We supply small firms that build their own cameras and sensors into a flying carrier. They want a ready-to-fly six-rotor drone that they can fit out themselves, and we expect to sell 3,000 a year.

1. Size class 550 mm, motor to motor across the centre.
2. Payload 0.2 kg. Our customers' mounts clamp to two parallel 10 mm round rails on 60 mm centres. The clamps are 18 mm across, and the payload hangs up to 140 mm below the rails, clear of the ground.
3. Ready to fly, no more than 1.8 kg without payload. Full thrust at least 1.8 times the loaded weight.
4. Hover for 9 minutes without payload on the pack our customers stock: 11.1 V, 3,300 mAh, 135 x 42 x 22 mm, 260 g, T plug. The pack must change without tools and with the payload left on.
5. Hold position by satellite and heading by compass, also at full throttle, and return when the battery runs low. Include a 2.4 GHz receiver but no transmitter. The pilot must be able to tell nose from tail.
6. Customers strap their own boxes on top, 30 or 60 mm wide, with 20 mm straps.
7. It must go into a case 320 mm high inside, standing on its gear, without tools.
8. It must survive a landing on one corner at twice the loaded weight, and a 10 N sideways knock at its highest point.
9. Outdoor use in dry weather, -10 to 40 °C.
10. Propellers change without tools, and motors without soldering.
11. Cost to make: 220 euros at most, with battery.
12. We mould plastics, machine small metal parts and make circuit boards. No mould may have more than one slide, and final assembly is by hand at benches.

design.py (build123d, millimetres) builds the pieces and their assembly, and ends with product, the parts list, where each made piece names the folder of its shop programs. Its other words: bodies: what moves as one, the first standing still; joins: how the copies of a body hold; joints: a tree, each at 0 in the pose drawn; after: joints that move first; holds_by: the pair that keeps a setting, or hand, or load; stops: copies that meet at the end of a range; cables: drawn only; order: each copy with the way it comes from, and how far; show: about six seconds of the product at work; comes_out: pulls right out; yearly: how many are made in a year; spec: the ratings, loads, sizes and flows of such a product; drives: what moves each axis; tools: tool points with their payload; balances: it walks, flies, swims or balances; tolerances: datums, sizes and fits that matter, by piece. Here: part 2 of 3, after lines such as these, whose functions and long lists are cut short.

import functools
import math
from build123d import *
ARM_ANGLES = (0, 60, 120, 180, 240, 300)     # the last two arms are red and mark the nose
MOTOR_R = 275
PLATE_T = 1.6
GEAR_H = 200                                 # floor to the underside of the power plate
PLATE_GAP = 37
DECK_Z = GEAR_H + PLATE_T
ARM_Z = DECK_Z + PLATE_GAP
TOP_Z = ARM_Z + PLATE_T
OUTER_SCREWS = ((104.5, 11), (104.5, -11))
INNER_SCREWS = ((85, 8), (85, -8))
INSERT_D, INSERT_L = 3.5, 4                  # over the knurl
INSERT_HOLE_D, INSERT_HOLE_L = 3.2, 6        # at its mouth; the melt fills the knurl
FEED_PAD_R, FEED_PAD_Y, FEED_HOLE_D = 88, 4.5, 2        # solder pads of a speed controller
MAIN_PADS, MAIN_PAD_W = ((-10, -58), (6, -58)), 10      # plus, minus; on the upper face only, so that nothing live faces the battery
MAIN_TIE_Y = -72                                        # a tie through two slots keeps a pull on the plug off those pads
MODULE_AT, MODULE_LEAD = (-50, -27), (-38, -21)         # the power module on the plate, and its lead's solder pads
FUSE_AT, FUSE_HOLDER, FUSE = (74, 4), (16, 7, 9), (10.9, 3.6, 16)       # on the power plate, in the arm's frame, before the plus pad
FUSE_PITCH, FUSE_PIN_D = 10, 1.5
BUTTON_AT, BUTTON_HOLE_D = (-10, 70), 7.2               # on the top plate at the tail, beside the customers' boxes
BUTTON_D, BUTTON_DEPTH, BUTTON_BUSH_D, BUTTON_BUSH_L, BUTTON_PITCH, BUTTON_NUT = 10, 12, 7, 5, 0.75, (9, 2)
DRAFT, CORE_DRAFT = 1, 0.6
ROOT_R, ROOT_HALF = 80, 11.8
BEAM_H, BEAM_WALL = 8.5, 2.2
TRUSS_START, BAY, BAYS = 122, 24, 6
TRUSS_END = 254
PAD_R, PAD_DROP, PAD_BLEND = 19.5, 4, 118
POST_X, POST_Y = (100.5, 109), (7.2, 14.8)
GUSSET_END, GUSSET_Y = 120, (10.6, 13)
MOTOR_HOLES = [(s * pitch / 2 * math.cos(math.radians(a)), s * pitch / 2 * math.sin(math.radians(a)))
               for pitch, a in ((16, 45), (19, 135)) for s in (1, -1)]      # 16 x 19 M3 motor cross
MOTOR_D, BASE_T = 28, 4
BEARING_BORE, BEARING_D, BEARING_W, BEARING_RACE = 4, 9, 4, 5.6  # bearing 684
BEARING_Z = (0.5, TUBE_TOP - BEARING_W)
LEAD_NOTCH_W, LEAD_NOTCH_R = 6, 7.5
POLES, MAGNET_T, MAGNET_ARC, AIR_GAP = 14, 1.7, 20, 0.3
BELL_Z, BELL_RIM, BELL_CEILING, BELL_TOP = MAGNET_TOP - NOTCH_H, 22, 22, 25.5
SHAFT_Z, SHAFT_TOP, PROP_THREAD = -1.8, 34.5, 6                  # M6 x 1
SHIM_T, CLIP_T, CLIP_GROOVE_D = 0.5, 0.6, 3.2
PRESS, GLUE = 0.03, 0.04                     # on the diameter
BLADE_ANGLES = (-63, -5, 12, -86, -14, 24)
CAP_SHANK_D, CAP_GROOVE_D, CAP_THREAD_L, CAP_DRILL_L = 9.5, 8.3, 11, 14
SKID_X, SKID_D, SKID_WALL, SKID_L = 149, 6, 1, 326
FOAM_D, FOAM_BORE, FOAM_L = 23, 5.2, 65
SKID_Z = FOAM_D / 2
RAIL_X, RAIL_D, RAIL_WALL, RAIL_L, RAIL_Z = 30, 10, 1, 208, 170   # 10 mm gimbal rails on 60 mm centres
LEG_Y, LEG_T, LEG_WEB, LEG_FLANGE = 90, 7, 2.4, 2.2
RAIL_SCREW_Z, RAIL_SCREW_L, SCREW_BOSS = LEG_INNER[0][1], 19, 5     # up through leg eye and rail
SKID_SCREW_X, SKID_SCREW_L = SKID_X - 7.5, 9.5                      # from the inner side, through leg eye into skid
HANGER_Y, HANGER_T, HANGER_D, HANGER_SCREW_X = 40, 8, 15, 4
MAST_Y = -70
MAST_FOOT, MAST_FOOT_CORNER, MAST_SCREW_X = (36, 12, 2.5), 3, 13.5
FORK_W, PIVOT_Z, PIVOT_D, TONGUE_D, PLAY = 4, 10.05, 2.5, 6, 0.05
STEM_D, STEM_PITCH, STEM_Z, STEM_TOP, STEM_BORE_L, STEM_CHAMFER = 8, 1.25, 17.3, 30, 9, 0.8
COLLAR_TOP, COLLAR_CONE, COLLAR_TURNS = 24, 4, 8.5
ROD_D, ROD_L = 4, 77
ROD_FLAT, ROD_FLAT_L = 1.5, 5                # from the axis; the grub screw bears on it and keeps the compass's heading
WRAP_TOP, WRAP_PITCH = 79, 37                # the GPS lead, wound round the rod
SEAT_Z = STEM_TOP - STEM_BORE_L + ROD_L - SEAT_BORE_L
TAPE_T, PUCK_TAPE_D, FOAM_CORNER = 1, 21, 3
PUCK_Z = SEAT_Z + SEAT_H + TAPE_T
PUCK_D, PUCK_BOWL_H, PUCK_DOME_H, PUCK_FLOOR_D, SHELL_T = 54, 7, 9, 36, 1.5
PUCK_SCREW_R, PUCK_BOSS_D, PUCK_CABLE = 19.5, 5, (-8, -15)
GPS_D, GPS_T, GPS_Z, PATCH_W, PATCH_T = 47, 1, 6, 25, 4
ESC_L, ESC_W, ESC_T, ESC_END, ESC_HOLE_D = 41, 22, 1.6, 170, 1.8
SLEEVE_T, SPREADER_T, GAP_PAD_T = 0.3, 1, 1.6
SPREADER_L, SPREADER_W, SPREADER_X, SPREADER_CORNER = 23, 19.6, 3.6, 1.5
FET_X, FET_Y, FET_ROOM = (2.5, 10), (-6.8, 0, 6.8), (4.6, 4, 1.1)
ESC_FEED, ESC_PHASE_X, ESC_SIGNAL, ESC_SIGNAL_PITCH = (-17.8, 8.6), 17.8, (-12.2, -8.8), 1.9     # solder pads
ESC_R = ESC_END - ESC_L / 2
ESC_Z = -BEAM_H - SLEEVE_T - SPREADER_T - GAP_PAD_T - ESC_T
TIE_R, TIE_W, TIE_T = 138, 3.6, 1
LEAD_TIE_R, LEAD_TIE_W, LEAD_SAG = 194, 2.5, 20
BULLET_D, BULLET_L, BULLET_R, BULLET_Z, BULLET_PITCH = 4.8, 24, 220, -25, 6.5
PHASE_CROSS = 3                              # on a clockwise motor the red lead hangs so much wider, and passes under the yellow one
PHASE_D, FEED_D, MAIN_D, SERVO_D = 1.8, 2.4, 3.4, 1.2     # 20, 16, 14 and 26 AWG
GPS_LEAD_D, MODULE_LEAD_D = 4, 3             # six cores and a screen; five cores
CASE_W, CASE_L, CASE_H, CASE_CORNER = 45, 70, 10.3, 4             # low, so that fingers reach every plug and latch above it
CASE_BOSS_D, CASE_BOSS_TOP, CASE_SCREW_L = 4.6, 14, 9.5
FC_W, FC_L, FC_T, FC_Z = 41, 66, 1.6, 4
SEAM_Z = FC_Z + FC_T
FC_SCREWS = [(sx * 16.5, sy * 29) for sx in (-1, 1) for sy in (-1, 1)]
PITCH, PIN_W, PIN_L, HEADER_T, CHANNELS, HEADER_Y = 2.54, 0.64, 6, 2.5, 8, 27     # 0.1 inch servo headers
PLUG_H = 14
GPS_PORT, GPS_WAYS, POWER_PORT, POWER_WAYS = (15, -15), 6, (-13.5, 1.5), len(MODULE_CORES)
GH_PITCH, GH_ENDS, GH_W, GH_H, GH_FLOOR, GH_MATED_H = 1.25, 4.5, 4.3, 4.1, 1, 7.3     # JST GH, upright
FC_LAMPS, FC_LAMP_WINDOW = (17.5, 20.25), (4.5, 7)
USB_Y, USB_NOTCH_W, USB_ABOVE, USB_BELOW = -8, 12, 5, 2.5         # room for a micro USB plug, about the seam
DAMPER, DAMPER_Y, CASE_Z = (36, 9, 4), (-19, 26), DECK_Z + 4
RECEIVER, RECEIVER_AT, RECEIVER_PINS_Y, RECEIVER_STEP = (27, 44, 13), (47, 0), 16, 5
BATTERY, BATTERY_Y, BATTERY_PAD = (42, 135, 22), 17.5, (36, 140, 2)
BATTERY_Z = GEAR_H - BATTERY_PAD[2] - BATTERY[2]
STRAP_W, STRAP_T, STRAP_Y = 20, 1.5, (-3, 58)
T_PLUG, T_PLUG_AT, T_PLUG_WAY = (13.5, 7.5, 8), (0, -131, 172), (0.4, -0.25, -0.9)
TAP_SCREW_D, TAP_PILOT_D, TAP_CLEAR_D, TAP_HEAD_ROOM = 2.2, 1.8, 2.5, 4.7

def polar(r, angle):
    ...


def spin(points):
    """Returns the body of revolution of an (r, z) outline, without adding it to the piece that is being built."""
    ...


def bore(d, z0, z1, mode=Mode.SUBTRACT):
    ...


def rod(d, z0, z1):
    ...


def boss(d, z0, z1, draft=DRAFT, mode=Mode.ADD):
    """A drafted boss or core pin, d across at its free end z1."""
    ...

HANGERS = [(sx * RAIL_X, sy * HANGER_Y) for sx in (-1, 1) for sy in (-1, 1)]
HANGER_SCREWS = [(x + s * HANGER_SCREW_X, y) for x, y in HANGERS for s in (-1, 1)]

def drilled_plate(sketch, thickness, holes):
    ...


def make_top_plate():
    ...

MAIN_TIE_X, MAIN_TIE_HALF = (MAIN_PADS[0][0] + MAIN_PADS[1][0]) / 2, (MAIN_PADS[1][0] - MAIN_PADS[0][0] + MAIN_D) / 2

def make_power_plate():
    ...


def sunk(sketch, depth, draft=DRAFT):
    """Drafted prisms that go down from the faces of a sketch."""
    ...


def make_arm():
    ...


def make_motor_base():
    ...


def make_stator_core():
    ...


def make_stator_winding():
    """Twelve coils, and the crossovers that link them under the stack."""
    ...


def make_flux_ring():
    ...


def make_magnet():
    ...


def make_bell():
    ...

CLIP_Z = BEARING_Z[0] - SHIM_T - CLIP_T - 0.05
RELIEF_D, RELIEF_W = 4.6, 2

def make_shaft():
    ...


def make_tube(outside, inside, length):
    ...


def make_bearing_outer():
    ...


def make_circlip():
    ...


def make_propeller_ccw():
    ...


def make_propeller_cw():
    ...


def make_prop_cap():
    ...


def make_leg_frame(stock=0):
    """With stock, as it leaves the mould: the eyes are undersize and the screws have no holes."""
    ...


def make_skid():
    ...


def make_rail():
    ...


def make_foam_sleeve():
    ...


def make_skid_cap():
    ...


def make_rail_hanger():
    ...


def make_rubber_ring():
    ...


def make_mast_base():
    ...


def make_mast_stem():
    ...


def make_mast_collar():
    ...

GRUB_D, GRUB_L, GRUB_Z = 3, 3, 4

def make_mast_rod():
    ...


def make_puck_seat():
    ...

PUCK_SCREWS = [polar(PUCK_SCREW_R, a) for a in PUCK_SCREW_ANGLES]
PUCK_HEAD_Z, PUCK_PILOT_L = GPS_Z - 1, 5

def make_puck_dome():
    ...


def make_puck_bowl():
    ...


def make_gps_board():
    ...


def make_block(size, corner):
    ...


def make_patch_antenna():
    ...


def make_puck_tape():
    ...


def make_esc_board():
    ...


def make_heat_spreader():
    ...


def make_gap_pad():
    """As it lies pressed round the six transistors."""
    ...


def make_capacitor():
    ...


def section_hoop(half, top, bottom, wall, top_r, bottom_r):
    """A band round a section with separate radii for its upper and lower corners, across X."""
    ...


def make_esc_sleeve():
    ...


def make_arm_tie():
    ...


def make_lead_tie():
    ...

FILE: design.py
def make_main_tie():
    hoop = section_hoop(MAIN_TIE_HALF, PLATE_T + MAIN_D, 0, TIE_T, MAIN_D / 2, 0.2)
    with BuildPart() as tie:
        extrude(hoop, LEAD_TIE_W / 2, dir=(1, 0, 0), both=True)
        with Locations((0, 0, PLATE_T + MAIN_D)):
            Box(LEAD_TIE_W + 1.6, LEAD_TIE_W + 0.8, LEAD_TIE_W + 0.6, align=(Align.CENTER, Align.CENTER, Align.MIN))
    return tie.part


def make_puck_tie():
    """Drawn tight on the GPS lead, it bears on the puck's floor and keeps a pull off the solder joints."""
    with BuildPart() as tie:
        with BuildSketch():
            Circle(GPS_LEAD_D / 2 + TIE_T)
            with Locations((0, (GPS_LEAD_D + TIE_T) / 2)):
                Rectangle(LEAD_TIE_W + 1, LEAD_TIE_W + 0.6, align=(Align.CENTER, Align.MIN))
            Circle(GPS_LEAD_D / 2, mode=Mode.SUBTRACT)
        extrude(amount=LEAD_TIE_W)
    return tie.part


def make_bullet_pair():
    with BuildPart() as pair:
        r, h = BULLET_D / 2, BULLET_L / 2
        add(spin([(0, -h), (r - 0.7, -h), (r, 2.5 - h), (r, 3), (r - 0.3, 3), (r - 0.3, h - 2.5), (r - 0.9, h), (0, h)]))
    return pair.part


# ================================================================ autopilot, receiver and battery
def case_body(z0, z1, inset=0):
    """A drafted box, largest at the seam z0."""
    with BuildSketch(Plane.XY.offset(z0)) as plan:
        RectangleRounded(CASE_W - 2 * inset, CASE_L - 2 * inset, CASE_CORNER - inset)
    with BuildPart() as body:
        if z1 > z0:
            extrude(plan.sketch, z1 - z0, taper=DRAFT)
        else:
            add(sunk(plan.sketch, z0 - z1))
        fillet(body.edges().group_by(Axis.Z)[-1 if z1 > z0 else 0], 2 - inset)
    return body.part


FC_HEAD_Z = FC_Z - SHELL_T


def tray_openings():
    with BuildPart() as openings:
        with Locations(*FC_SCREWS):
            boss(TAP_HEAD_ROOM, -1, FC_HEAD_Z)
            rod(TAP_CLEAR_D, 0, FC_Z)
    return openings.solids()


def usb_notch(h):
    """Open to the seam, and h above or below it."""
    near, far = USB_Y - USB_NOTCH_W / 2, USB_Y + USB_NOTCH_W / 2
    with BuildSketch(Plane.YZ.offset(-CASE_W / 2 - 1)) as notch:
        Polygon((near, SEAM_Z), (far, SEAM_Z), (far - 0.5, SEAM_Z + h), (near + 0.5, SEAM_Z + h), align=None)
    return extrude(notch.sketch, SHELL_T + 2, dir=(1, 0, 0), mode=Mode.PRIVATE)


def make_autopilot_tray():
    with BuildPart() as tray:
        add(case_body(SEAM_Z, 0))
        add(case_body(SEAM_Z, SHELL_T, SHELL_T), mode=Mode.SUBTRACT)
        with Locations(*FC_SCREWS):
            boss(6.6, SHELL_T / 2, FC_Z)
        add([*tray_openings(), usb_notch(-USB_BELOW)], mode=Mode.SUBTRACT)
    return tray.part


PORTS = {"GPS": (Pos(*GPS_PORT), GPS_WAYS), "Power": (Pos(*POWER_PORT) * Rot(0, 0, 90), POWER_WAYS)}


def gh_length(ways):
    return GH_PITCH * (ways - 1) + GH_ENDS


def cover_windows():
    with BuildSketch(Plane.XY.offset(CASE_H)) as windows:
        with Locations((0, HEADER_Y), (0, -HEADER_Y)):
            RectangleRounded(CHANNELS * PITCH + 1.2, 3 * PITCH + 1.2, 0.6)
        for place, ways in PORTS.values():
            with Locations(place):
                RectangleRounded(GH_W + 1.2, gh_length(ways) + 1.2, 0.6)
        with Locations(FC_LAMPS):
            RectangleRounded(*FC_LAMP_WINDOW, 1)
    return sunk(windows.sketch, SHELL_T)


def cover_pilots():
    with BuildPart() as pilots:
        with Locations(*FC_SCREWS):
            boss(TAP_PILOT_D - 0.1, SEAM_Z, FC_HEAD_Z + CASE_SCREW_L + 0.7, CORE_DRAFT)
    return pilots.solids()


def make_autopilot_cover():
    with BuildPart() as cover:
        add(case_body(SEAM_Z, CASE_H))
        add(case_body(SEAM_Z, CASE_H - SHELL_T, SHELL_T), mode=Mode.SUBTRACT)
        with Locations(*FC_SCREWS):
            boss(CASE_BOSS_D, CASE_H - SHELL_T / 2, SEAM_Z)
            boss(CASE_BOSS_D, CASE_H - SHELL_T / 2, CASE_BOSS_TOP)
        add([*cover_pilots(), *cover_windows(), usb_notch(USB_ABOVE)], mode=Mode.SUBTRACT)
    return cover.part


def autopilot_board_sketch():
    with BuildSketch() as board:
        RectangleRounded(FC_W, FC_L, 2)
    return board.sketch


FC_HOLES = [(TAP_CLEAR_D, FC_SCREWS)]


def make_autopilot_board():
    return drilled_plate(autopilot_board_sketch(), FC_T, FC_HOLES)


def channel_x(k, count=CHANNELS):
    return (k - (count - 1) / 2) * PITCH


def servo_pins(count, z, mode=Mode.ADD):
    width = PIN_W if mode == Mode.ADD else PIN_W - PRESS
    with Locations((0, 0, z)):
        with GridLocations(PITCH, PITCH, count, 3):
            Box(width, width, PIN_L, align=(Align.CENTER, Align.CENTER, Align.MIN), mode=mode)


def make_servo_header():
    with BuildPart() as header:
        Box(CHANNELS * PITCH, 3 * PITCH, HEADER_T, align=(Align.CENTER, Align.CENTER, Align.MIN))
        servo_pins(CHANNELS, HEADER_T)
    return header.part


def make_servo_plug():
    with BuildPart() as plug:
        Box(PITCH - 0.2, 3 * PITCH, PLUG_H, align=(Align.CENTER, Align.CENTER, Align.MIN))
        chamfer(plug.edges().filter_by(Axis.Z).group_by(Axis.X)[-1], 0.5)       # plus is the middle pin, so a plug put on backward does no harm
        servo_pins(1, 0, Mode.SUBTRACT)
        with GridLocations(PITCH, PITCH, 1, 3):
            bore(SERVO_D + 0.3, PIN_L, PLUG_H)
    return plug.part


def make_gh_plug(ways, less=0):
    return make_block((GH_W - 1.3 - less, gh_length(ways) - 1.8 - less, GH_MATED_H - GH_FLOOR), 0.3)


def make_gh_socket(ways):
    with BuildPart() as socket:
        add(make_block((GH_W, gh_length(ways), GH_H), 0.3))
        with Locations((0, 0, GH_FLOOR)):
            add(make_gh_plug(ways, PRESS), mode=Mode.SUBTRACT)
    return socket.part


RECEIVER_CHANNELS, COAX_D, AERIAL_L = 10, 1.1, 31
COAX = ((RECEIVER[0] / 2 - 1, -11, 6.5), (25, -15, 7), (31, -24, 3.5), (33.5, -33, -5.5), (34, -41, -20), (33.5, -45, -45))


def make_receiver():
    """Its coax leads out over the plate's edge; the bared quarter wave at the end hangs upright, below plate and battery."""
    with BuildLine() as coax:
        Spline(*COAX, tangents=((1, 0, 0), (0, 0, -1)))
        Line(COAX[-1], Vector(COAX[-1]) - (0, 0, AERIAL_L))
    with BuildPart() as receiver:
        with BuildSketch(Plane(COAX[0], z_dir=(1, 0, 0))):
            Circle(COAX_D / 2)
        sweep(path=coax.wire())
        add(make_block(RECEIVER, 2))
        with Locations((0, RECEIVER_PINS_Y - 2 * PITCH, RECEIVER_STEP)):
            Box(RECEIVER[0], RECEIVER[1], RECEIVER[2], align=(Align.CENTER, Align.MIN, Align.MIN), mode=Mode.SUBTRACT)
        with Locations((0, RECEIVER_PINS_Y)):
            servo_pins(RECEIVER_CHANNELS, RECEIVER_STEP)
    return receiver.part


RECEIVER_TAPE = (RECEIVER[0] - 4, RECEIVER[1] - 8, TAPE_T)


def make_receiver_tape():
    return make_block(RECEIVER_TAPE, FOAM_CORNER)


def make_damping_pad():
    return make_block(DAMPER, FOAM_CORNER)


def make_battery_pad():
    return make_block(BATTERY_PAD, FOAM_CORNER)


def make_battery():
    with BuildPart() as battery:
        Box(*BATTERY, align=(Align.CENTER, Align.CENTER, Align.MIN))
        fillet(battery.edges(), 2.5)
    return battery.part


def make_battery_strap():
    hoop = section_hoop(BATTERY[0] / 2, DECK_Z - BATTERY_Z, 0, STRAP_T, 0, 2.5)
    with BuildPart() as strap:
        extrude(hoop, STRAP_W / 2, dir=(1, 0, 0), both=True)
    return strap.part


def t_blades(mode):
    """The two blades that stand in a T. As on every Deans plug, the bar of the T (at -x) is plus and its stem is minus."""
    thick = 1 if mode == Mode.ADD else 1 - PRESS
    for x, size in ((-3, (thick, 4)), (3, (4, thick))):
        with Locations((x, 0, T_PLUG[2])):
            Box(*size, 7, align=(Align.CENTER, Align.CENTER, Align.MIN), mode=mode)


def make_t_plug():
    with BuildPart() as plug:
        add(make_block(T_PLUG, 1))
        t_blades(Mode.ADD)
    return plug.part


T_SOCKET_L = 11                              # the battery's end of the lead


def make_t_socket():
    with BuildPart() as socket:
        with Locations((0, 0, T_PLUG[2])):
            add(make_block((*T_PLUG[:2], T_SOCKET_L), 1))
        t_blades(Mode.SUBTRACT)
    return socket.part


# ================================================================ standard parts
def hex_socket(af, z0, z1):
    with BuildSketch(Plane.XY.offset(z0), mode=Mode.PRIVATE) as socket:
        RegularPolygon(af / 2, 6, major_radius=False)
    return Solid.extrude(Plane.XY.offset(z0) * socket.sketch_local.face(), (0, 0, z1 - z0))


def make_cap_screw(d, length):
    """ISO 4762."""
    head, key = {2.5: (4.5, 2), 3: (5.5, 2.5)}[d]
    with BuildPart() as screw:
        add(spin([(0, -length), (0.38 * d, -length), (d / 2, 0.12 * d - length), (d / 2, 0), (head / 2, 0), (head / 2, 0.9 * d), (head / 2 - 0.1 * d, d), (0, d)]))
        add(hex_socket(key, 0.45 * d, d), mode=Mode.SUBTRACT)
    return screw.part


def make_tapping_screw(length):
    """Pan head, 2.2 across."""
    with BuildPart() as screw:
        add(spin([(0, -length), (0.2, -length), (TAP_SCREW_D / 2, 1.76 - length), (TAP_SCREW_D / 2, 0), (2.1, 0), (2.1, 1.06), (1.4, 1.83), (0, 1.83)]))
        with Locations((0, 0, 1.83)):
            for angle in (0, 90):
                Box(2.2, 0.5, 2, rotation=(0, 0, angle), mode=Mode.SUBTRACT)
    return screw.part


def make_grub_screw():
    """ISO 4026 M3 x 3."""
    with BuildPart() as screw:
        add(spin([(0, -GRUB_L), (1.15, -GRUB_L), (GRUB_D / 2, 0.36 - GRUB_L), (GRUB_D / 2, 0), (0, 0)]))
        add(hex_socket(1.5, -1.2, 0), mode=Mode.SUBTRACT)
    return screw.part


def make_lock_nut():
    """ISO 10511 M2.5."""
    with BuildPart() as nut:
        add(hex_socket(5, 0, 2))
        rod(4.6, 2, 2.75)
        bore(2.5, 0, 2.75)
    return nut.part


def make_insert():
    """To the root of its knurl, whose crests melt into the wall of the hole."""
    with BuildPart() as insert:
        rod(INSERT_HOLE_D, -INSERT_L, 0)
        bore(2.5, -INSERT_L, 0)
    return insert.part


def make_feed_fuse():
    """A mini blade fuse in its holder, whose pins go through the power plate."""
    with BuildPart() as fuse:
        add(make_block(FUSE_HOLDER, 0.5))
        add(make_block(FUSE, 0.5))
        with Locations((-FUSE_PITCH / 2, 0), (FUSE_PITCH / 2, 0)):
            rod(FUSE_PIN_D, -PLATE_T - 1, 1)
    return fuse.part


def make_button():
    """z = 0 on its shoulder, which bears on the underside of the top plate."""
    with BuildPart() as button:
        rod(BUTTON_D, -BUTTON_DEPTH, 0)
        rod(BUTTON_BUSH_D, 0, BUTTON_BUSH_L)
        rod(4.5, BUTTON_BUSH_L, BUTTON_BUSH_L + 3)
    return button.part


def make_button_nut():
    with BuildPart() as nut:
        add(hex_socket(BUTTON_NUT[0], 0, BUTTON_NUT[1]))
        bore(BUTTON_BUSH_D, 0, BUTTON_NUT[1])
    return nut.part


PIVOT_L = 8


def make_pivot_pin():
    with BuildPart() as pin:
        rod(PIVOT_D, 0, PIVOT_L)
        chamfer(pin.edges().filter_by(GeomType.CIRCLE), 0.25)
    return pin.part


# ================================================================ places
UPSIDE_DOWN, ALONG_Y = Rot(180, 0, 0), Rot(-90, 0, 0)
SIDES = (-1, 1)
ARMS = [Pos(0, 0, ARM_Z) * Rot(0, 0, a) for a in ARM_ANGLES]
MOTORS = [arm * Pos(MOTOR_R, 0, -PAD_DROP) for arm in ARMS]
ROTORS = [motor * Rot(0, 0, blade - a) for motor, blade, a in zip(MOTORS, BLADE_ANGLES, ARM_ANGLES)]
HUBS = [rotor * Pos(0, 0, BELL_TOP) for rotor in ROTORS]
ESCS = [arm * Pos(ESC_R, 0, ESC_Z) for arm in ARMS]
MAST = Pos(0, MAST_Y, TOP_Z)
PUCK = MAST * Pos(0, 0, PUCK_Z)
CASE = Pos(0, 0, CASE_Z)
RADIO = Pos(*RECEIVER_AT, DECK_Z + TAPE_T)
PLUG = Location(Plane(T_PLUG_AT, x_dir=Vector(T_PLUG_WAY).cross(Vector(1, 0, 0)), z_dir=T_PLUG_WAY))
ROTOR_NUMBERS = (2, 6, 4, 1, 5, 3)           # hexa X numbering, arm by arm; it is also the output channel
RADIO_LEADS = 5                              # roll, pitch, throttle, yaw, flight mode
OUTPUT_PLUGS = [CASE * Pos(channel_x(n), -HEADER_Y, SEAM_Z + HEADER_T) for n in ROTOR_NUMBERS]
INPUT_PLUGS = [CASE * Pos(channel_x(CHANNELS - 1 - k), HEADER_Y, SEAM_Z + HEADER_T) for k in range(RADIO_LEADS)]
RADIO_PLUGS = [RADIO * Pos(channel_x(k + 2, RECEIVER_CHANNELS), RECEIVER_PINS_Y, RECEIVER_STEP) for k in range(RADIO_LEADS)]
BUTTON_PLUG = CASE * Pos(channel_x(0), HEADER_Y, SEAM_Z + HEADER_T)      # input 8
PHASE_LANES = (1, 0, -1)                     # red, yellow and black leave the motor so, and the bullets of phases C, B and A lie so
CW_LANES = (0, 1, -1)                        # the bullets that a clockwise motor's red, yellow and black go into


def at(place, *point):
    return (place * Pos(*point)).position


def way(place, *direction):
    return at(place, *direction) - place.position


def cable(d, finish, points, start=None, end=None, bodies=None):
    """A lead through points; it heads along its neighbours' chords, and keeps upright runs straight."""
    points = [Vector(p) for p in points]
    chords = [(b - a).normalized() for a, b in zip(points, points[1:])]
    upright = lambda a, b: next((c for c in (a, b) if abs(c.Z) > 0.9999), a + b)
    ways = [Vector(start or chords[0]), *(upright(a, b) for a, b in zip(chords, chords[1:])), Vector(end or chords[-1])]
    tidy = lambda v: [round(c, 2) for c in v]
    return {"d": d, "finish": finish, "through": [[body, tidy(p), tidy(w.normalized())] for body, p, w in zip(bodies or ["frame"] * len(points), points, ways)]}


def servo_lead(first, points, last, start, end):
    """Signal, plus and ground side by side through points, from the terminals of first to those of last."""
    run = Vector(points[-1]) - Vector(points[0])
    across = run.cross(Vector(0, 0, 1)).normalized() * SERVO_D
    if across.dot(last[0][0] - last[2][0]) < 0:
        across = -across
    return [cable(SERVO_D, f"{colour} plastic", [*a, *(Vector(p) + across * lane for p in points), *b[::-1]], start, end)
            for colour, lane, a, b in zip(("white", "red", "black"), (1, 0, -1), first, last)]


def plug_terminals(plug, signal_side):
    """Each core's crimp, and where it leaves the housing."""
    return [[at(plug, 0, lane * signal_side * PITCH, z) for z in (PIN_L, PLUG_H - 1)] for lane in (1, 0, -1)]


def arm_cables(k):
    arm, leads = ARMS[k], []
    on_arm = lambda d, finish, points, start, end: cable(d, finish, [at(arm, *p) for p in points], way(arm, *start), way(arm, *end))
    inward, bay = (-1, 0, 0), TRUSS_END - BAY / 2
    for lane, bullet, colour, dive in zip(PHASE_LANES, CW_LANES if k % 2 else PHASE_LANES, ("red", "yellow", "black"), (5, 2.7, -3)):
        y, wide = bullet * BULLET_PITCH, PHASE_CROSS if bullet < lane else 0
        leads.append(on_arm(PHASE_D, f"{colour} plastic", [(MOTOR_R - LEAD_NOTCH_R - 1, lane * 1.9, -0.2), (MOTOR_R - MOTOR_D / 2 - 1, lane * 1.9, 1.2 - PAD_DROP),
                     (bay + 7.5, dive * 0.7, -0.6), (bay - 0.5, dive, -6.5), (bay - 2.5 + wide, dive, -15 - wide), (BULLET_R + BULLET_L / 2, y, BULLET_Z)], (-1, 0, -1), inward))
        leads.append(on_arm(FEED_D, "black plastic", [(BULLET_R - BULLET_L / 2, y, BULLET_Z), (LEAD_TIE_R, bullet * FEED_D, -LEAD_SAG),
                     (ESC_END + 6, bullet * 5.4, ESC_Z - FEED_D / 2), (ESC_R + ESC_PHASE_X, bullet * FET_Y[-1], ESC_Z - FEED_D / 2)], inward, inward))
    for s, colour in ((1, "red"), (-1, "black")):
        leads.append(on_arm(FEED_D, f"{colour} plastic", [(ESC_R + ESC_FEED[0], s * ESC_FEED[1], ESC_Z - FEED_D / 2), (GUSSET_END, s * 8.3, ESC_Z - FEED_D / 2),
                     (POST_X[1] - 2, s * FEED_PAD_Y, -18), (FEED_PAD_R + 6, s * FEED_PAD_Y, -24), (FEED_PAD_R, s * FEED_PAD_Y, -PLATE_GAP)], inward, (0, 0, -1)))
    top = at(OUTPUT_PLUGS[k], 0, 0, PLUG_H)
    board_top = ESC_Z + ESC_T + SERVO_D / 2
    pads = [[at(arm, ESC_R + ESC_SIGNAL[0] + lane * ESC_SIGNAL_PITCH, ESC_SIGNAL[1], board_top)] for lane in (1, 0, -1)]
    root = [at(arm, *p) for p in ((GUSSET_END, ESC_SIGNAL[1] + 0.6, board_top), (POST_X[1] - 2, -2, -12.5), (ROOT_R + 6, 0, -13), (ROOT_R - 18, 0, -8))]
    side = Vector(root[-1].X - top.X, root[-1].Y - top.Y).normalized()
    return leads + servo_lead(pads, [*root, top + side * 16 + (0, 0, 7), top + side * 8 + (0, 0, 7)], plug_terminals(OUTPUT_PLUGS[k], 1), way(arm, *inward), (0, 0, -1))


def radio_cables():
    leads = []
    for k, (source, sink) in enumerate(zip(RADIO_PLUGS, INPUT_PLUGS)):
        a, b = at(source, 0, 0, PLUG_H), at(sink, 0, 0, PLUG_H)
        run, crest = Vector(b.X - a.X, b.Y - a.Y).normalized(), b.Z + 4.5 + 0.6 * k
        arch = [Vector(a.X, a.Y, crest - 2) + run * 8, (Vector(a.X, a.Y, crest) + Vector(b.X, b.Y, crest)) / 2, Vector(b.X, b.Y, crest) - run * 6]
        leads += servo_lead(plug_terminals(source, -1), arch, plug_terminals(sink, -1), (0, 0, 1), (0, 0, -1))
    return leads


def button_cables():
    """Signal and ground; the plug's middle pin stays free. The loop lets the plug go on while the top plate is held above."""
    top, (x, y) = at(BUTTON_PLUG, 0, 0, PLUG_H), BUTTON_AT
    tags = [[Vector(x - 2 * lane, y, ARM_Z - BUTTON_DEPTH)] for lane in (1, 0, -1)]
    loop = [Vector(x, y - 10, DECK_Z + 8.5), top + (0, 16, 7), top + (0, 8, 7)]
    return servo_lead(tags, loop, plug_terminals(BUTTON_PLUG, -1), (0, 0, -1), (0, 0, -1))[::2]


def main_cables():
    leads, front = [], BATTERY_Y - BATTERY[1] / 2
    for (x, y), s, colour in zip(MAIN_PADS, SIDES, ("red", "black")):
        lug, socket, heading = at(PLUG, 3 * s, 0, 0), at(PLUG, 3 * s, 0, T_PLUG[2] + T_SOCKET_L), Vector(T_PLUG_WAY).normalized()
        lane = -8.5 + 2.5 * s
        leads.append(cable(MAIN_D, f"{colour} plastic", [*((x, along, DECK_Z + MAIN_D / 2) for along in (y, MAIN_TIE_Y + 3, MAIN_TIE_Y - 3)),
                                                         (lane + 1 + 2 * s, -98, 202), (lane + 1, -119, 189), lug], (0, -1, 0), heading))
        leads.append(cable(MAIN_D, f"{colour} plastic", [socket, socket + (2, 7, -14), socket + (-3, 26, -17), (lane + 2, -86, 149), (lane, -68, 176),
                           (lane, front, BATTERY_Z + 10)], heading, (0, 1, 0)))
    return leads


def module_cable():
    pads, plug = Vector(*MODULE_LEAD, DECK_Z), at(CASE, *POWER_PORT, SEAM_Z + GH_MATED_H)
    rise, run = Vector(pads.X, pads.Y, plug.Z), Vector(plug.X - pads.X, plug.Y - pads.Y).normalized()
    bend = 3 * MODULE_LEAD_D
    return cable(MODULE_LEAD_D, "black plastic", [pads, rise, rise + run * bend + (0, 0, bend), plug - run * bend + (0, 0, bend), plug], (0, 0, 1), (0, 0, -1))


def gps_cable():
    """Wound round the rod; the loop between the plates pays out through the front window when the mast folds."""
    r = (ROD_D + GPS_LEAD_D) / 2 + 0.3
    wrap = [at(MAST, *polar(r, a), WRAP_TOP - WRAP_PITCH * a / 360) for a in range(-45, 360, 45)]
    down = [at(PUCK, *PUCK_CABLE, GPS_Z), at(PUCK, *PUCK_CABLE, GPS_Z / 2), at(PUCK, *PUCK_CABLE, -1), at(MAST, -4.5, -10.5, SEAT_Z + 1), *wrap,
            at(MAST, 5, 0.5, 42), at(MAST, 2.5, 8.5, 35)]
    plug = at(CASE, *GPS_PORT, SEAM_Z + GH_MATED_H)
    loop = [at(MAST, -6, 14, 25), at(MAST, -11, 15, 11), at(MAST, -8, 15, -1), Vector(2, -53, ARM_Z - 12), Vector(20, -52, ARM_Z - 21),
            Vector(36, -42, ARM_Z - 21), Vector(37, -28, ARM_Z - 13), plug + (11, -4, 11.5), plug]
    return cable(GPS_LEAD_D, "black plastic", down + loop, (0, 0, -1), (0, 0, -1), ["mast"] * len(down) + ["frame"] * len(loop))


if __name__ == "__main__":
    arm, insert, frame_screw, motor_screw = make_arm(), make_insert(), make_cap_screw(2.5, 6), make_cap_screw(3, 8)
    base, core, winding, ring, magnet = make_motor_base(), make_stator_core(), make_stator_winding(), make_flux_ring(), make_magnet()
    bell, shaft, shim, circlip, cap = make_bell(), make_shaft(), make_tube(BEARING_RACE, BEARING_BORE + 0.1, SHIM_T), make_circlip(), make_prop_cap()
    outer, inner, ccw, cw = make_bearing_outer(), make_tube(BEARING_RACE, BEARING_BORE, BEARING_W), make_propeller_ccw(), make_propeller_cw()
    esc, gap_pad, spreader, capacitor, sleeve = make_esc_board(), make_gap_pad(), make_heat_spreader(), make_capacitor(), make_esc_sleeve()
    arm_tie, lead_tie, bullets, plug, header = make_arm_tie(), make_lead_tie(), make_bullet_pair(), make_servo_plug(), make_servo_header()
    leg, rail, skid, foam, skid_cap = make_leg_frame(), make_rail(), make_skid(), make_foam_sleeve(), make_skid_cap()
    hanger, rubber, damper, strap, fuse = make_rail_hanger(), make_rubber_ring(), make_damping_pad(), make_battery_strap(), make_feed_fuse()
    puck_screw, case_screw, mast_screw, nut = make_tapping_screw(6.5), make_tapping_screw(CASE_SCREW_L), make_cap_screw(2.5, 8), make_lock_nut()
    rail_screw, skid_screw, outward = make_tapping_screw(RAIL_SCREW_L), make_tapping_screw(SKID_SCREW_L), {s: Rot(-90 * s, 0, 0) for s in SIDES}
    assembly = Compound(children=[
        Pos(0, 0, GEAR_H) * make_power_plate(),  # Power plate-1
        *[place * Pos(*FUSE_AT, -PLATE_GAP) * fuse for place in ARMS],  # Feed fuse
        Pos(0, 0, ARM_Z) * make_top_plate(),  # Top plate-1
        *[place * arm for place in ARMS[:4]],  # Black arm
        *[place * arm for place in ARMS[4:]],  # Red arm
        *[place * Pos(*p) * insert for place in ARMS for p in OUTER_SCREWS + INNER_SCREWS],  # Upper insert
        *[place * Pos(*p, -PLATE_GAP) * UPSIDE_DOWN * insert for place in ARMS for p in OUTER_SCREWS],  # Lower insert
        *[place * Pos(*p, PLATE_T) * frame_screw for place in ARMS for p in OUTER_SCREWS + INNER_SCREWS],  # Top screw
        *[place * Pos(*p, -PLATE_GAP - PLATE_T) * UPSIDE_DOWN * frame_screw for place in ARMS for p in OUTER_SCREWS],  # Bottom screw
        *[place * base for place in MOTORS],  # Motor base
        *[place * core for place in MOTORS],  # Stator core
        *[place * winding for place in MOTORS],  # Stator winding
        *[place * Pos(0, 0, z) * outer for place in MOTORS for z in BEARING_Z],  # Bearing outer ring
        *[place * Pos(0, 0, z) * inner for place in MOTORS for z in BEARING_Z],  # Bearing inner ring
        *[place * Pos(*p, PAD_DROP - BEAM_H) * UPSIDE_DOWN * motor_screw for place in MOTORS for p in MOTOR_HOLES],  # Motor screw
        *[place * bell for place in ROTORS],  # Rotor bell
        *[place * ring for place in ROTORS],  # Flux ring
        *[place * Rot(0, 0, 360 * k / POLES) * magnet for place in ROTORS for k in range(POLES)],  # Magnet
        *[place * shaft for place in ROTORS[::2]],  # CCW shaft
        *[place * shaft for place in ROTORS[1::2]],  # CW shaft
        *[place * Pos(0, 0, BEARING_Z[0] - SHIM_T) * shim for place in MOTORS],  # Shim washer
        *[place * Pos(0, 0, CLIP_Z) * circlip for place in MOTORS],  # Circlip
        *[place * ccw for place in HUBS[::2]],  # CCW propeller
        *[place * cw for place in HUBS[1::2]],  # CW propeller
        *[place * cap for place in HUBS[::2]],  # Silver cap
        *[place * cap for place in HUBS[1::2]],  # Black cap
        *[place * esc for place in ESCS],  # Speed controller board
        *[place * Pos(sum(FET_X) / 2, 0, ESC_T) * gap_pad for place in ESCS],  # Thermal pad
        *[place * Pos(SPREADER_X, 0, ESC_T + GAP_PAD_T) * spreader for place in ESCS],  # Heat spreader
        *[place * capacitor for place in ESCS],  # Capacitor
        *[place * sleeve for place in ESCS],  # Shrink sleeve
        *[place * Pos(TIE_R, 0) * arm_tie for place in ARMS],  # Arm tie
        *[place * Pos(LEAD_TIE_R, 0) * lead_tie for place in ARMS],  # Lead tie
        *[place * Pos(BULLET_R, lane * BULLET_PITCH, BULLET_Z) * Rot(0, 90, 0) * bullets for place in ARMS for lane in PHASE_LANES],  # Bullet plug
        *[Pos(0, s * LEG_Y, 0) * Rot(90, 0, 0) * leg for s in SIDES],  # Leg frame
        *[Pos(s * RAIL_X, -RAIL_L / 2, RAIL_Z) * ALONG_Y * rail for s in SIDES],  # Payload rail
        *[Pos(sx * RAIL_X, sy * LEG_Y, RAIL_SCREW_Z) * UPSIDE_DOWN * rail_screw for sx in SIDES for sy in SIDES],  # Rail screw
        *[Pos(x, y, RAIL_Z) * Rot(90, 0, 0) * hanger for x, y in HANGERS],  # Rail hanger
        *[Pos(x, y, RAIL_Z) * outward[y / HANGER_Y] * rubber for x, y in HANGERS],  # Rubber ring
        *[Pos(*p, GEAR_H) * insert for p in HANGER_SCREWS],  # Hanger insert
        *[Pos(*p, DECK_Z) * frame_screw for p in HANGER_SCREWS],  # Hanger screw
        *[Pos(s * SKID_X, -SKID_L / 2, SKID_Z) * ALONG_Y * skid for s in SIDES],  # Skid tube
        *[Pos(sx * SKID_SCREW_X, sy * LEG_Y, SKID_Z) * Rot(0, -90 * sx, 0) * skid_screw for sx in SIDES for sy in SIDES],  # Skid screw
        *[Pos(sx * SKID_X, sy * (SKID_L / 2 - FOAM_L), SKID_Z) * outward[sy] * foam for sx in SIDES for sy in SIDES],  # Foam sleeve
        *[Pos(sx * SKID_X, sy * SKID_L / 2, SKID_Z) * outward[sy] * skid_cap for sx in SIDES for sy in SIDES],  # Skid cap
        MAST * make_mast_base(),  # Mast base-1

        *[MAST * Pos(s * MAST_SCREW_X, 0, MAST_FOOT[2]) * mast_screw for s in SIDES],  # Mast screw
        *[MAST * Pos(s * MAST_SCREW_X, 0, -PLATE_T) * UPSIDE_DOWN * nut for s in SIDES],  # Mast nut
        Pos(*BUTTON_AT, ARM_Z) * make_button(),  # Button-1
        Pos(*BUTTON_AT, TOP_Z) * make_button_nut(),  # Button nut-1
        MAST * Pos(-PIVOT_L / 2, 0, PIVOT_Z) * Rot(0, 90, 0) * make_pivot_pin(),  # Pivot pin-1
        MAST * make_mast_stem(),  # Mast stem-1
        MAST * make_mast_collar(),  # Mast collar-1
        MAST * Pos(0, 0, STEM_TOP - STEM_BORE_L) * make_mast_rod(),  # Mast rod-1
        MAST * Pos(0, 0, SEAT_Z) * make_puck_seat(),  # Puck seat-1
        MAST * Pos(ROD_FLAT + GRUB_L, 0, SEAT_Z + GRUB_Z) * Rot(0, 90, 0) * make_grub_screw(),  # Grub screw-1
        PUCK * Pos(0, 0, -TAPE_T) * make_puck_tape(),  # Puck tape-1
        PUCK * make_puck_bowl(),  # Puck bowl-1
        PUCK * Pos(*PUCK_CABLE, SHELL_T + 0.25) * make_puck_tie(),  # Puck tie-1
        PUCK * Pos(0, 0, PUCK_BOWL_H) * make_puck_dome(),  # Puck dome-1
        PUCK * Pos(0, 0, GPS_Z) * make_gps_board(),  # GPS board-1
        PUCK * Pos(0, 0, GPS_Z + GPS_T) * make_patch_antenna(),  # Patch antenna-1
        *[PUCK * Pos(*p, PUCK_HEAD_Z) * UPSIDE_DOWN * puck_screw for p in PUCK_SCREWS],  # Puck screw
        *[Pos(0, y, DECK_Z) * damper for y in DAMPER_Y],  # Damping pad
        CASE * make_autopilot_tray(),  # Autopilot tray-1
        CASE * make_autopilot_cover(),  # Autopilot cover-1
        CASE * Pos(0, 0, FC_Z) * make_autopilot_board(),  # Autopilot board-1
        *[CASE * Pos(*p, FC_HEAD_Z) * UPSIDE_DOWN * case_screw for p in FC_SCREWS],  # Case screw
        *[CASE * Pos(0, s * HEADER_Y, SEAM_Z) * header for s in SIDES],  # Servo header
        CASE * PORTS["GPS"][0] * Pos(0, 0, SEAM_Z) * make_gh_socket(GPS_WAYS),  # GPS socket-1
        CASE * PORTS["GPS"][0] * Pos(0, 0, SEAM_Z + GH_FLOOR) * make_gh_plug(GPS_WAYS),  # GPS plug-1
        CASE * PORTS["Power"][0] * Pos(0, 0, SEAM_Z) * make_gh_socket(POWER_WAYS),  # Power socket-1
        CASE * PORTS["Power"][0] * Pos(0, 0, SEAM_Z + GH_FLOOR) * make_gh_plug(POWER_WAYS),  # Power plug-1
        *[place * plug for place in OUTPUT_PLUGS + INPUT_PLUGS + RADIO_PLUGS + [BUTTON_PLUG]],  # Servo plug
        Pos(*RECEIVER_AT, DECK_Z) * make_receiver_tape(),  # Receiver tape-1
        RADIO * make_receiver(),  # Receiver-1
        Pos(0, 0, GEAR_H - BATTERY_PAD[2]) * make_battery_pad(),  # Battery pad-1
        Pos(0, BATTERY_Y, BATTERY_Z) * make_battery(),  # Battery-1
        *[Pos(0, y, BATTERY_Z) * Rot(0, 0, 90) * strap for y in STRAP_Y],  # Battery strap
        Pos(MAIN_TIE_X, MAIN_TIE_Y, GEAR_H) * Rot(0, 0, 90) * make_main_tie(),  # Main tie-1
        PLUG * make_t_plug(),  # T plug-1
        PLUG * make_t_socket(),  # T socket-1
    ])


# ================================================================ product
UP, DOWN = (0, 0, 1), (0, 0, -1)
SIX = range(6)


def copies(name, count, group=0):
    """The names of the group's share of a piece's copies."""
    return [f"{name}-{group * count + k + 1}" for k in range(count)]


def one(name, k):
    return f"{name}-{k + 1}"


def arm_name(k):
    return one("Black arm", k) if k < 4 else one("Red arm", k - 4)


def handed(k):
    """Shaft, propeller and cap of arm k."""
    return [one(name, k // 2) for name in (("CW shaft", "CW propeller", "Black cap") if k % 2 else ("CCW shaft", "CCW propeller", "Silver cap"))]


def rotor_name(k):
    return f"rotor {ROTOR_NUMBERS[k]}"


def put(names, direction=None, travel=30, **more):
    step = {"put": [names] if isinstance(names, str) else names, **more}
    return {**step, "from": [round(c, 4) for c in direction], "travel": travel} if direction else step


def group(name, *steps):
    return {"group": name, "steps": list(steps)}


def made(folder, material, finish, **more):
    return {"folder": folder, "material": material, "finish": finish, **more}


def bought(name, finish, material, grams, **more):
    return {"bought": name, "finish": finish, "material": material, "grams": grams, **more}


def thread(male, d, pitch, z0, z1, **more):
    return [{"male": male, "d": d, "pitch": pitch, "from": [0, 0, z0], "to": [0, 0, z1], **more}]


def fit(seat, *rounds):
    """A turned piece's seat face, and its close diameters: (diameter, z, class). The first is its second datum."""
    features = [{"at": [0, d / 2, z], "size": size} for d, z, size in rounds]
    return {"general": "ISO 2768-fH", "datums": [seat, features[0]["at"]], "features": features}


def arm_joins(k):
    shaft, propeller, cap = handed(k)
    base, ring, bell, board, sleeve = (one(n, k) for n in ("Motor base", "Flux ring", "Rotor bell", "Speed controller board", "Shrink sleeve"))
    return [*([n, arm_name(k), "press"] for n in copies("Upper insert", 4, k) + copies("Lower insert", 2, k)),      # knurled, and set with heat
            *([n, base, "press"] for n in copies("Bearing outer ring", 2, k)),
            *([n, ring, "glue"] for n in copies("Magnet", POLES, k)),
            [ring, bell, "press"],      # wet with retaining compound, which bonds the seam
            [one("Stator core", k), base, "glue"], [shaft, bell, "press"], [one("Circlip", k), shaft, "snap"], [propeller, cap, "overmould"],
            [one("Capacitor", k), board, "solder"], [one("Thermal pad", k), board, "glue"], [one("Heat spreader", k), one("Thermal pad", k), "glue"],
            [sleeve, board, "clamp"],      # shrunk on with hot air
            [one("Arm tie", k), arm_name(k), "tie"], [one("Arm tie", k), sleeve, "tie"], [one("Lead tie", k), arm_name(k), "tie"]]


def arm_steps(k):
    """Motor, speed controller and arm are each built aside."""
    outward = way(ARMS[k], 1, 0, 0)
    outer, inner = copies("Bearing outer ring", 2, k), copies("Bearing inner ring", 2, k)
    # The magnets slide up between the bell's teeth. Once cured, the rotor is balanced to G6.3 with epoxy putty in the ring's skirt and the bell
    return [group(f"rotor {k}", put(one("Rotor bell", k)), put(handed(k)[0], DOWN, 20), put(one("Flux ring", k), DOWN, 25), put(copies("Magnet", POLES, k), DOWN, 20)),
            group(f"motor {k}", put(one("Motor base", k)), put([outer[0], inner[0]], DOWN, 10), put([outer[1], inner[1]], UP, 10),
                  put([one("Stator core", k), one("Stator winding", k)], UP, 20), put(f"@rotor {k}", UP, 30), put(one("Shim washer", k), DOWN, 6),
                  put(one("Circlip", k), -outward, 20)),
            group(f"controller {k}", put(one("Speed controller board", k)), put(one("Capacitor", k), -outward, 10), put(one("Thermal pad", k), UP, 10),
                  put(one("Heat spreader", k), UP, 10), put(one("Shrink sleeve", k), outward, 55)),
            group(f"arm {k}", put(arm_name(k)), put(copies("Upper insert", 4, k), UP, 10), put(copies("Lower insert", 2, k), DOWN, 10),
                  put(f"@motor {k}", UP, 20), put(copies("Motor screw", 4, k), DOWN, 15), put(f"@controller {k}", DOWN, 40),
                  put(one("Arm tie", k), in_place="tied"), put(copies("Bullet plug", 3, k), DOWN, 45), put(one("Lead tie", k), in_place="tied"))]


FORE, AFT = (0, -1, 0), (0, 1, 0)
ENDS = ((0, FORE), (1, AFT))
GEAR_STEPS = [
    *(group(f"hanger {k}", put(one("Rail hanger", k)), put(copies("Hanger insert", 2, k), UP, 10), put(one("Rubber ring", k), AFT if k % 2 else FORE, 15)) for k in range(4)),
    *(group(f"rail {s}", put(one("Payload rail", s)), *(put(f"@hanger {2 * s + e}", end, 80) for e, end in ENDS)) for s in (0, 1)),
    group("landing gear", put("Leg frame-1"), put("@rail 0", AFT, 30), put("@rail 1", AFT, 30), put("Leg frame-2", AFT, 30),
          put(copies("Rail screw", 4), DOWN, 25), put(copies("Skid tube", 2), FORE, 280),
          *(put(copies("Skid screw", 2, k), (-s, 0, 0), 15) for k, s in enumerate(SIDES)),
          *(put([one(n, e), one(n, 2 + e)], end, 70) for n in ("Foam sleeve", "Skid cap") for e, end in ENDS))]
AUTOPILOT_STEPS = [
    group("autopilot board", put("Autopilot board-1"), put(copies("Servo header", 2) + ["GPS socket-1", "Power socket-1"], UP, 10)),
    group("autopilot", put("Autopilot tray-1"), put("@autopilot board", UP, 15), put("Autopilot cover-1", UP, 15), put(copies("Case screw", 4), DOWN, 15))]
MAST_STEPS = [
    group("GPS board", put("GPS board-1"), put("Patch antenna-1", UP, 10)),
    group("puck", put("Puck bowl-1"), put("Puck tie-1", in_place="tied"), put("@GPS board", UP, 15), put("Puck dome-1", UP, 15), put(copies("Puck screw", 4), DOWN, 15)),
    group("mast", put("Mast base-1"), put("Mast stem-1", UP, 15), put("Pivot pin-1", (1, 0, 0), 15), put("Mast collar-1", UP, 30),
          put("Mast rod-1", UP, 15),      # bonded in a jig that holds its flat square to the pivot
          put("Puck seat-1", UP, 15), put("Grub screw-1", (1, 0, 0), 10)),
    group("top plate", put("Top plate-1"), put("Button-1", DOWN, 20), put("Button nut-1", UP, 15), put("@mast", UP, 10), put(copies("Mast screw", 2), UP, 15), put(copies("Mast nut", 2), DOWN, 10),
          put("Puck tape-1", UP, 10), put("@puck", UP, 15))]

ALUMINIUM, NYLON, BLACK_STEEL, ANODISED_BLACK = "aluminium 6061-T6", "PA6-GF30", "blackened steel", "black anodised"
BLACK, STATOR = "#202224 plastic", "wound stator of a 2212 brushless motor, 12 slots, 920 rpm/V, 11.1 V 100 W"
INSERT = f"knurled heat-set insert M2.5 x {INSERT_L}, {INSERT_D} over the knurl, for a {INSERT_HOLE_D} hole"
SHAFT_THREAD_Z = BELL_TOP - 0.2 + RELIEF_W

product = {
    "name": "F550 hexacopter drone",
    "yearly": 3000,
    "pieces": {
        "Power plate": made("power_plate", "FR4", "#26292b plastic"),
        "Feed fuse": bought("mini blade fuse 15 A 32 V, in a solder-in holder", BLACK, "PA6", 2.2),
        "Top plate": made("top_plate", "FR4", "#26292b plastic"),
        "Black arm": made("arm", NYLON, BLACK),
        "Red arm": made("arm", NYLON, "#b3161c plastic"),
        **{name: bought(INSERT, "brass", "brass", 0.14, threads=thread(False, 2.5, 0.45, 0, -INSERT_L)) for name in ("Upper insert", "Lower insert", "Hanger insert")},
        **{name: {"bought": "ISO4762 M2.5x6", "finish": BLACK_STEEL} for name in ("Top screw", "Bottom screw", "Hanger screw")},
        "Motor base": made("motor_base", ALUMINIUM, "aluminium"),
        "Stator core": bought(STATOR, "dark grey paint", "electrical steel M270-35A", 14.5),
        "Stator winding": bought(STATOR, "copper", "copper", 8),
        "Bearing outer ring": {"bought": "BEARING 684"},
        "Bearing inner ring": {"bought": "BEARING 684"},
        "Motor screw": {"bought": "ISO4762 M3x8", "finish": BLACK_STEEL},      # set with thread locker, as are all screws that go into metal
        "Rotor bell": made("rotor_bell", ALUMINIUM, "aluminium"),
        "Flux ring": made("flux_ring", "mild steel S235", "chrome"),
        "Magnet": bought("neodymium arc magnet N42SH 12 x 4.2 x 1.7", "nickel", "neodymium", 0.64),
        "CCW shaft": made("shaft_ccw", "stainless steel 420", "stainless steel", threads=thread(True, PROP_THREAD, 1, SHAFT_THREAD_Z, SHAFT_TOP)),
        # The CW shaft and the black cap have left-hand threads, so that every propeller tightens as it is driven.
        "CW shaft": made("shaft_cw", "stainless steel 420", "stainless steel", threads=thread(True, PROP_THREAD, 1, SHAFT_THREAD_Z, SHAFT_TOP, left=True)),
        "Shim washer": bought("brass shim washer 4.1 x 5.6 x 0.5", "brass", "brass", 0.05),      # picked from a set for 0.05 to 0.1 of end play
        "Circlip": {"bought": "DIN6799 3.2"},
        "CCW propeller": made("propeller_ccw", NYLON, "#e9ebea plastic"),
        "CW propeller": made("propeller_cw", NYLON, "#e9ebea plastic"),
        "Silver cap": made("cap_ccw", ALUMINIUM, "aluminium", threads=thread(False, PROP_THREAD, 1, 0, CAP_THREAD_L)),
        "Black cap": made("cap_cw", ALUMINIUM, ANODISED_BLACK, threads=thread(False, PROP_THREAD, 1, 0, CAP_THREAD_L, left=True)),
        "Speed controller board": made("esc_board", "FR4", "red plastic"),
        "Thermal pad": bought("adhesive thermal gap pad 15 x 20 x 1.6", "grey rubber", "silicone", 1),
        "Heat spreader": made("heat_spreader", "aluminium 5052-H32", "aluminium"),
        "Capacitor": bought("electrolytic capacitor 330 uF 25 V, 8 x 11", "dark green plastic", "aluminium", 1),
        "Shrink sleeve": bought("heat-shrink sleeve, 30 flat x 50", BLACK, "PVC", 1.1, flexible=True),
        "Arm tie": bought("cable tie 3.6 x 150", BLACK, "PA6", 0.5, flexible=True),
        "Lead tie": bought("cable tie 2.5 x 100", "white plastic", "PA6", 0.2, flexible=True),
        "Bullet plug": bought("3.5 mm bullet connector 40 A, mated and sleeved", BLACK, "brass", 1.3),
        "Leg frame": made("leg_frame", NYLON, BLACK),
        "Payload rail": made("payload_rail", ALUMINIUM, ANODISED_BLACK),
        "Rail screw": {"bought": "TAPPING 2.2x19", "finish": BLACK_STEEL},
        "Rail hanger": made("rail_hanger", NYLON, BLACK),
        "Rubber ring": made("rubber_ring", "rubber EPDM", "black rubber"),
        "Skid tube": made("skid_tube", ALUMINIUM, ANODISED_BLACK),
        "Skid screw": {"bought": "TAPPING 2.2x9.5", "finish": BLACK_STEEL},
        "Foam sleeve": made("foam_sleeve", "foam", "#2a2b2d foam"),
        "Skid cap": made("skid_cap", "TPE", "black rubber"),
        "Mast base": made("mast_base", ALUMINIUM, ANODISED_BLACK),
        "Mast screw": {"bought": "ISO4762 M2.5x8", "finish": BLACK_STEEL},
        "Mast nut": {"bought": "ISO10511 M2.5"},
        "Button": bought("momentary push button with M7 x 0.75 bush", BLACK, "PA6", 3, threads=thread(True, BUTTON_BUSH_D, BUTTON_PITCH, 0, BUTTON_BUSH_L)),
        "Button nut": bought("thin nut M7 x 0.75, 9 across flats", "nickel", "brass", 0.5, threads=thread(False, BUTTON_BUSH_D, BUTTON_PITCH, 0, BUTTON_NUT[1])),
        "Pivot pin": {"bought": "ISO2338 2.5x8"},
        "Mast stem": made("mast_stem", ALUMINIUM, ANODISED_BLACK, threads=thread(True, STEM_D, STEM_PITCH, STEM_Z, STEM_TOP)),
        "Mast collar": made("mast_collar", ALUMINIUM, ANODISED_BLACK, threads=thread(False, STEM_D, STEM_PITCH, STEM_Z - 1, COLLAR_TOP)),
        "Mast rod": made("mast_rod", ALUMINIUM, "aluminium"),
        "Puck seat": made("puck_seat", ALUMINIUM, ANODISED_BLACK),
        "Grub screw": {"bought": "ISO4026 M3x3"},
        "Puck tape": made("puck_tape", "foam", "grey foam"),
        "Puck bowl": made("puck_bowl", "ASA", "#2b2d30 plastic"),
        "Puck tie": bought("cable tie 2.5 x 100, black", BLACK, "PA6", 0.1, flexible=True),
        "Puck dome": made("puck_dome", "ASA", "#2b2d30 plastic"),
        "GPS board": made("gps_board", "FR4", "green plastic"),
        "Patch antenna": bought("ceramic GPS patch antenna 25 x 25 x 4", "#c9a48a plastic", "ceramic", 9),
        "Puck screw": {"bought": "TAPPING 2.2x6.5", "finish": "stainless steel"},      # non-magnetic, beside the compass
        "Case screw": {"bought": "TAPPING 2.2x9.5"},
        "Damping pad": made("damping_pad", "foam", "grey foam"),
        "Autopilot tray": made("autopilot_tray", "ABS", BLACK),
        "Autopilot cover": made("autopilot_cover", "ABS", BLACK),
        "Autopilot board": made("autopilot_board", "FR4", "blue plastic"),
        "Servo header": bought("pin header 3 x 8, 2.54 pitch", BLACK, "PBT-GF30", 1.5),
        "GPS socket": bought("JST GH socket, 6 ways", "white plastic", "PA6", 0.3),
        "GPS plug": bought("JST GH plug, 6 ways", "white plastic", "PA6", 0.2),
        "Power socket": bought("JST GH socket, 5 ways", "white plastic", "PA6", 0.3),
        "Power plug": bought("JST GH plug, 5 ways", "white plastic", "PA6", 0.2),
        "Servo plug": bought("JR servo plug, 3 ways", BLACK, "PA6", 0.4),
        "Receiver tape": made("receiver_tape", "foam", "grey foam"),
        "Receiver": bought("2.4 GHz radio receiver, 10 channels, 5 V", BLACK, "ABS", 14),
        "Battery pad": made("battery_pad", "foam", "grey foam"),
        "Battery": bought("lithium polymer battery 11.1 V 3.3 Ah 25C", "#30343a plastic", "lithium polymer", 260),
        "Battery strap": bought("hook-and-loop strap 20 x 250", "black fabric", "fabric", 4),
        "Main tie": bought("cable tie 2.5 x 100, black", BLACK, "PA6", 0.2, flexible=True),
        "T plug": bought("T plug 60 A, male", "#a81c22 plastic", "PA6", 2),
        "T socket": bought("T plug 60 A, female socket", "#a81c22 plastic", "PA6", 2.5),
    },
    "bodies": {
        "frame": ["Power plate-1"],
        **{rotor_name(k): [*handed(k), *(one(n, k) for n in ("Rotor bell", "Flux ring", "Shim washer", "Circlip")),
                           *copies("Magnet", POLES, k), *copies("Bearing inner ring", 2, k)] for k in SIX},
        "mast": [*(f"{n}-1" for n in ("Mast stem", "Mast rod", "Puck seat", "Grub screw", "Puck tape", "Puck bowl", "Puck tie", "Puck dome", "GPS board", "Patch antenna")),
                 *copies("Puck screw", 4)],
        "collar": ["Mast collar-1"],
    },
    "joins": [
        *(join for k in SIX for join in arm_joins(k)),
        *([n, one("Rail hanger", k), "press"] for k in range(4) for n in copies("Hanger insert", 2, k)),      # knurled, and set with heat
        *([one(a, k), one(b, k // n), "press"] for k in range(4) for a, b, n in
          (("Rubber ring", "Rail hanger", 1), ("Rubber ring", "Payload rail", 2), ("Foam sleeve", "Skid tube", 2), ("Skid cap", "Skid tube", 2))),
        ["Pivot pin-1", "Mast base-1", "press"], ["Mast rod-1", "Mast stem-1", "glue"], ["Patch antenna-1", "GPS board-1", "solder"], ["Main tie-1", "Power plate-1", "tie"],
        *([tape, n, "glue"] for tape, pair in (("Puck tape-1", ("Puck seat-1", "Puck bowl-1")), ("Receiver tape-1", ("Power plate-1", "Receiver-1")),
          ("Damping pad-1", ("Power plate-1", "Autopilot tray-1")), ("Damping pad-2", ("Power plate-1", "Autopilot tray-1")), ("Battery pad-1", ("Power plate-1",))) for n in pair),
        *([n, "Autopilot board-1", "solder"] for n in ("Servo header-1", "Servo header-2", "GPS socket-1", "Power socket-1")),
        *([n, "Power plate-1", "solder"] for n in copies("Feed fuse", 6)),
        *([n, host, "press"] for n, host in zip(copies("Servo plug", 17), 6 * ["Servo header-1"] + RADIO_LEADS * ["Servo header-2"] + RADIO_LEADS * ["Receiver-1"] + ["Servo header-2"])),
        *([f"{n} plug-1", f"{n} socket-1", "press"] for n in (*PORTS, "T")),      # all plugs hold by their sprung contacts, the GH plugs by a latch too
        *([n, "Battery-1", "tie"] for n in copies("Battery strap", 2)),      # closed by hook and loop
    ],
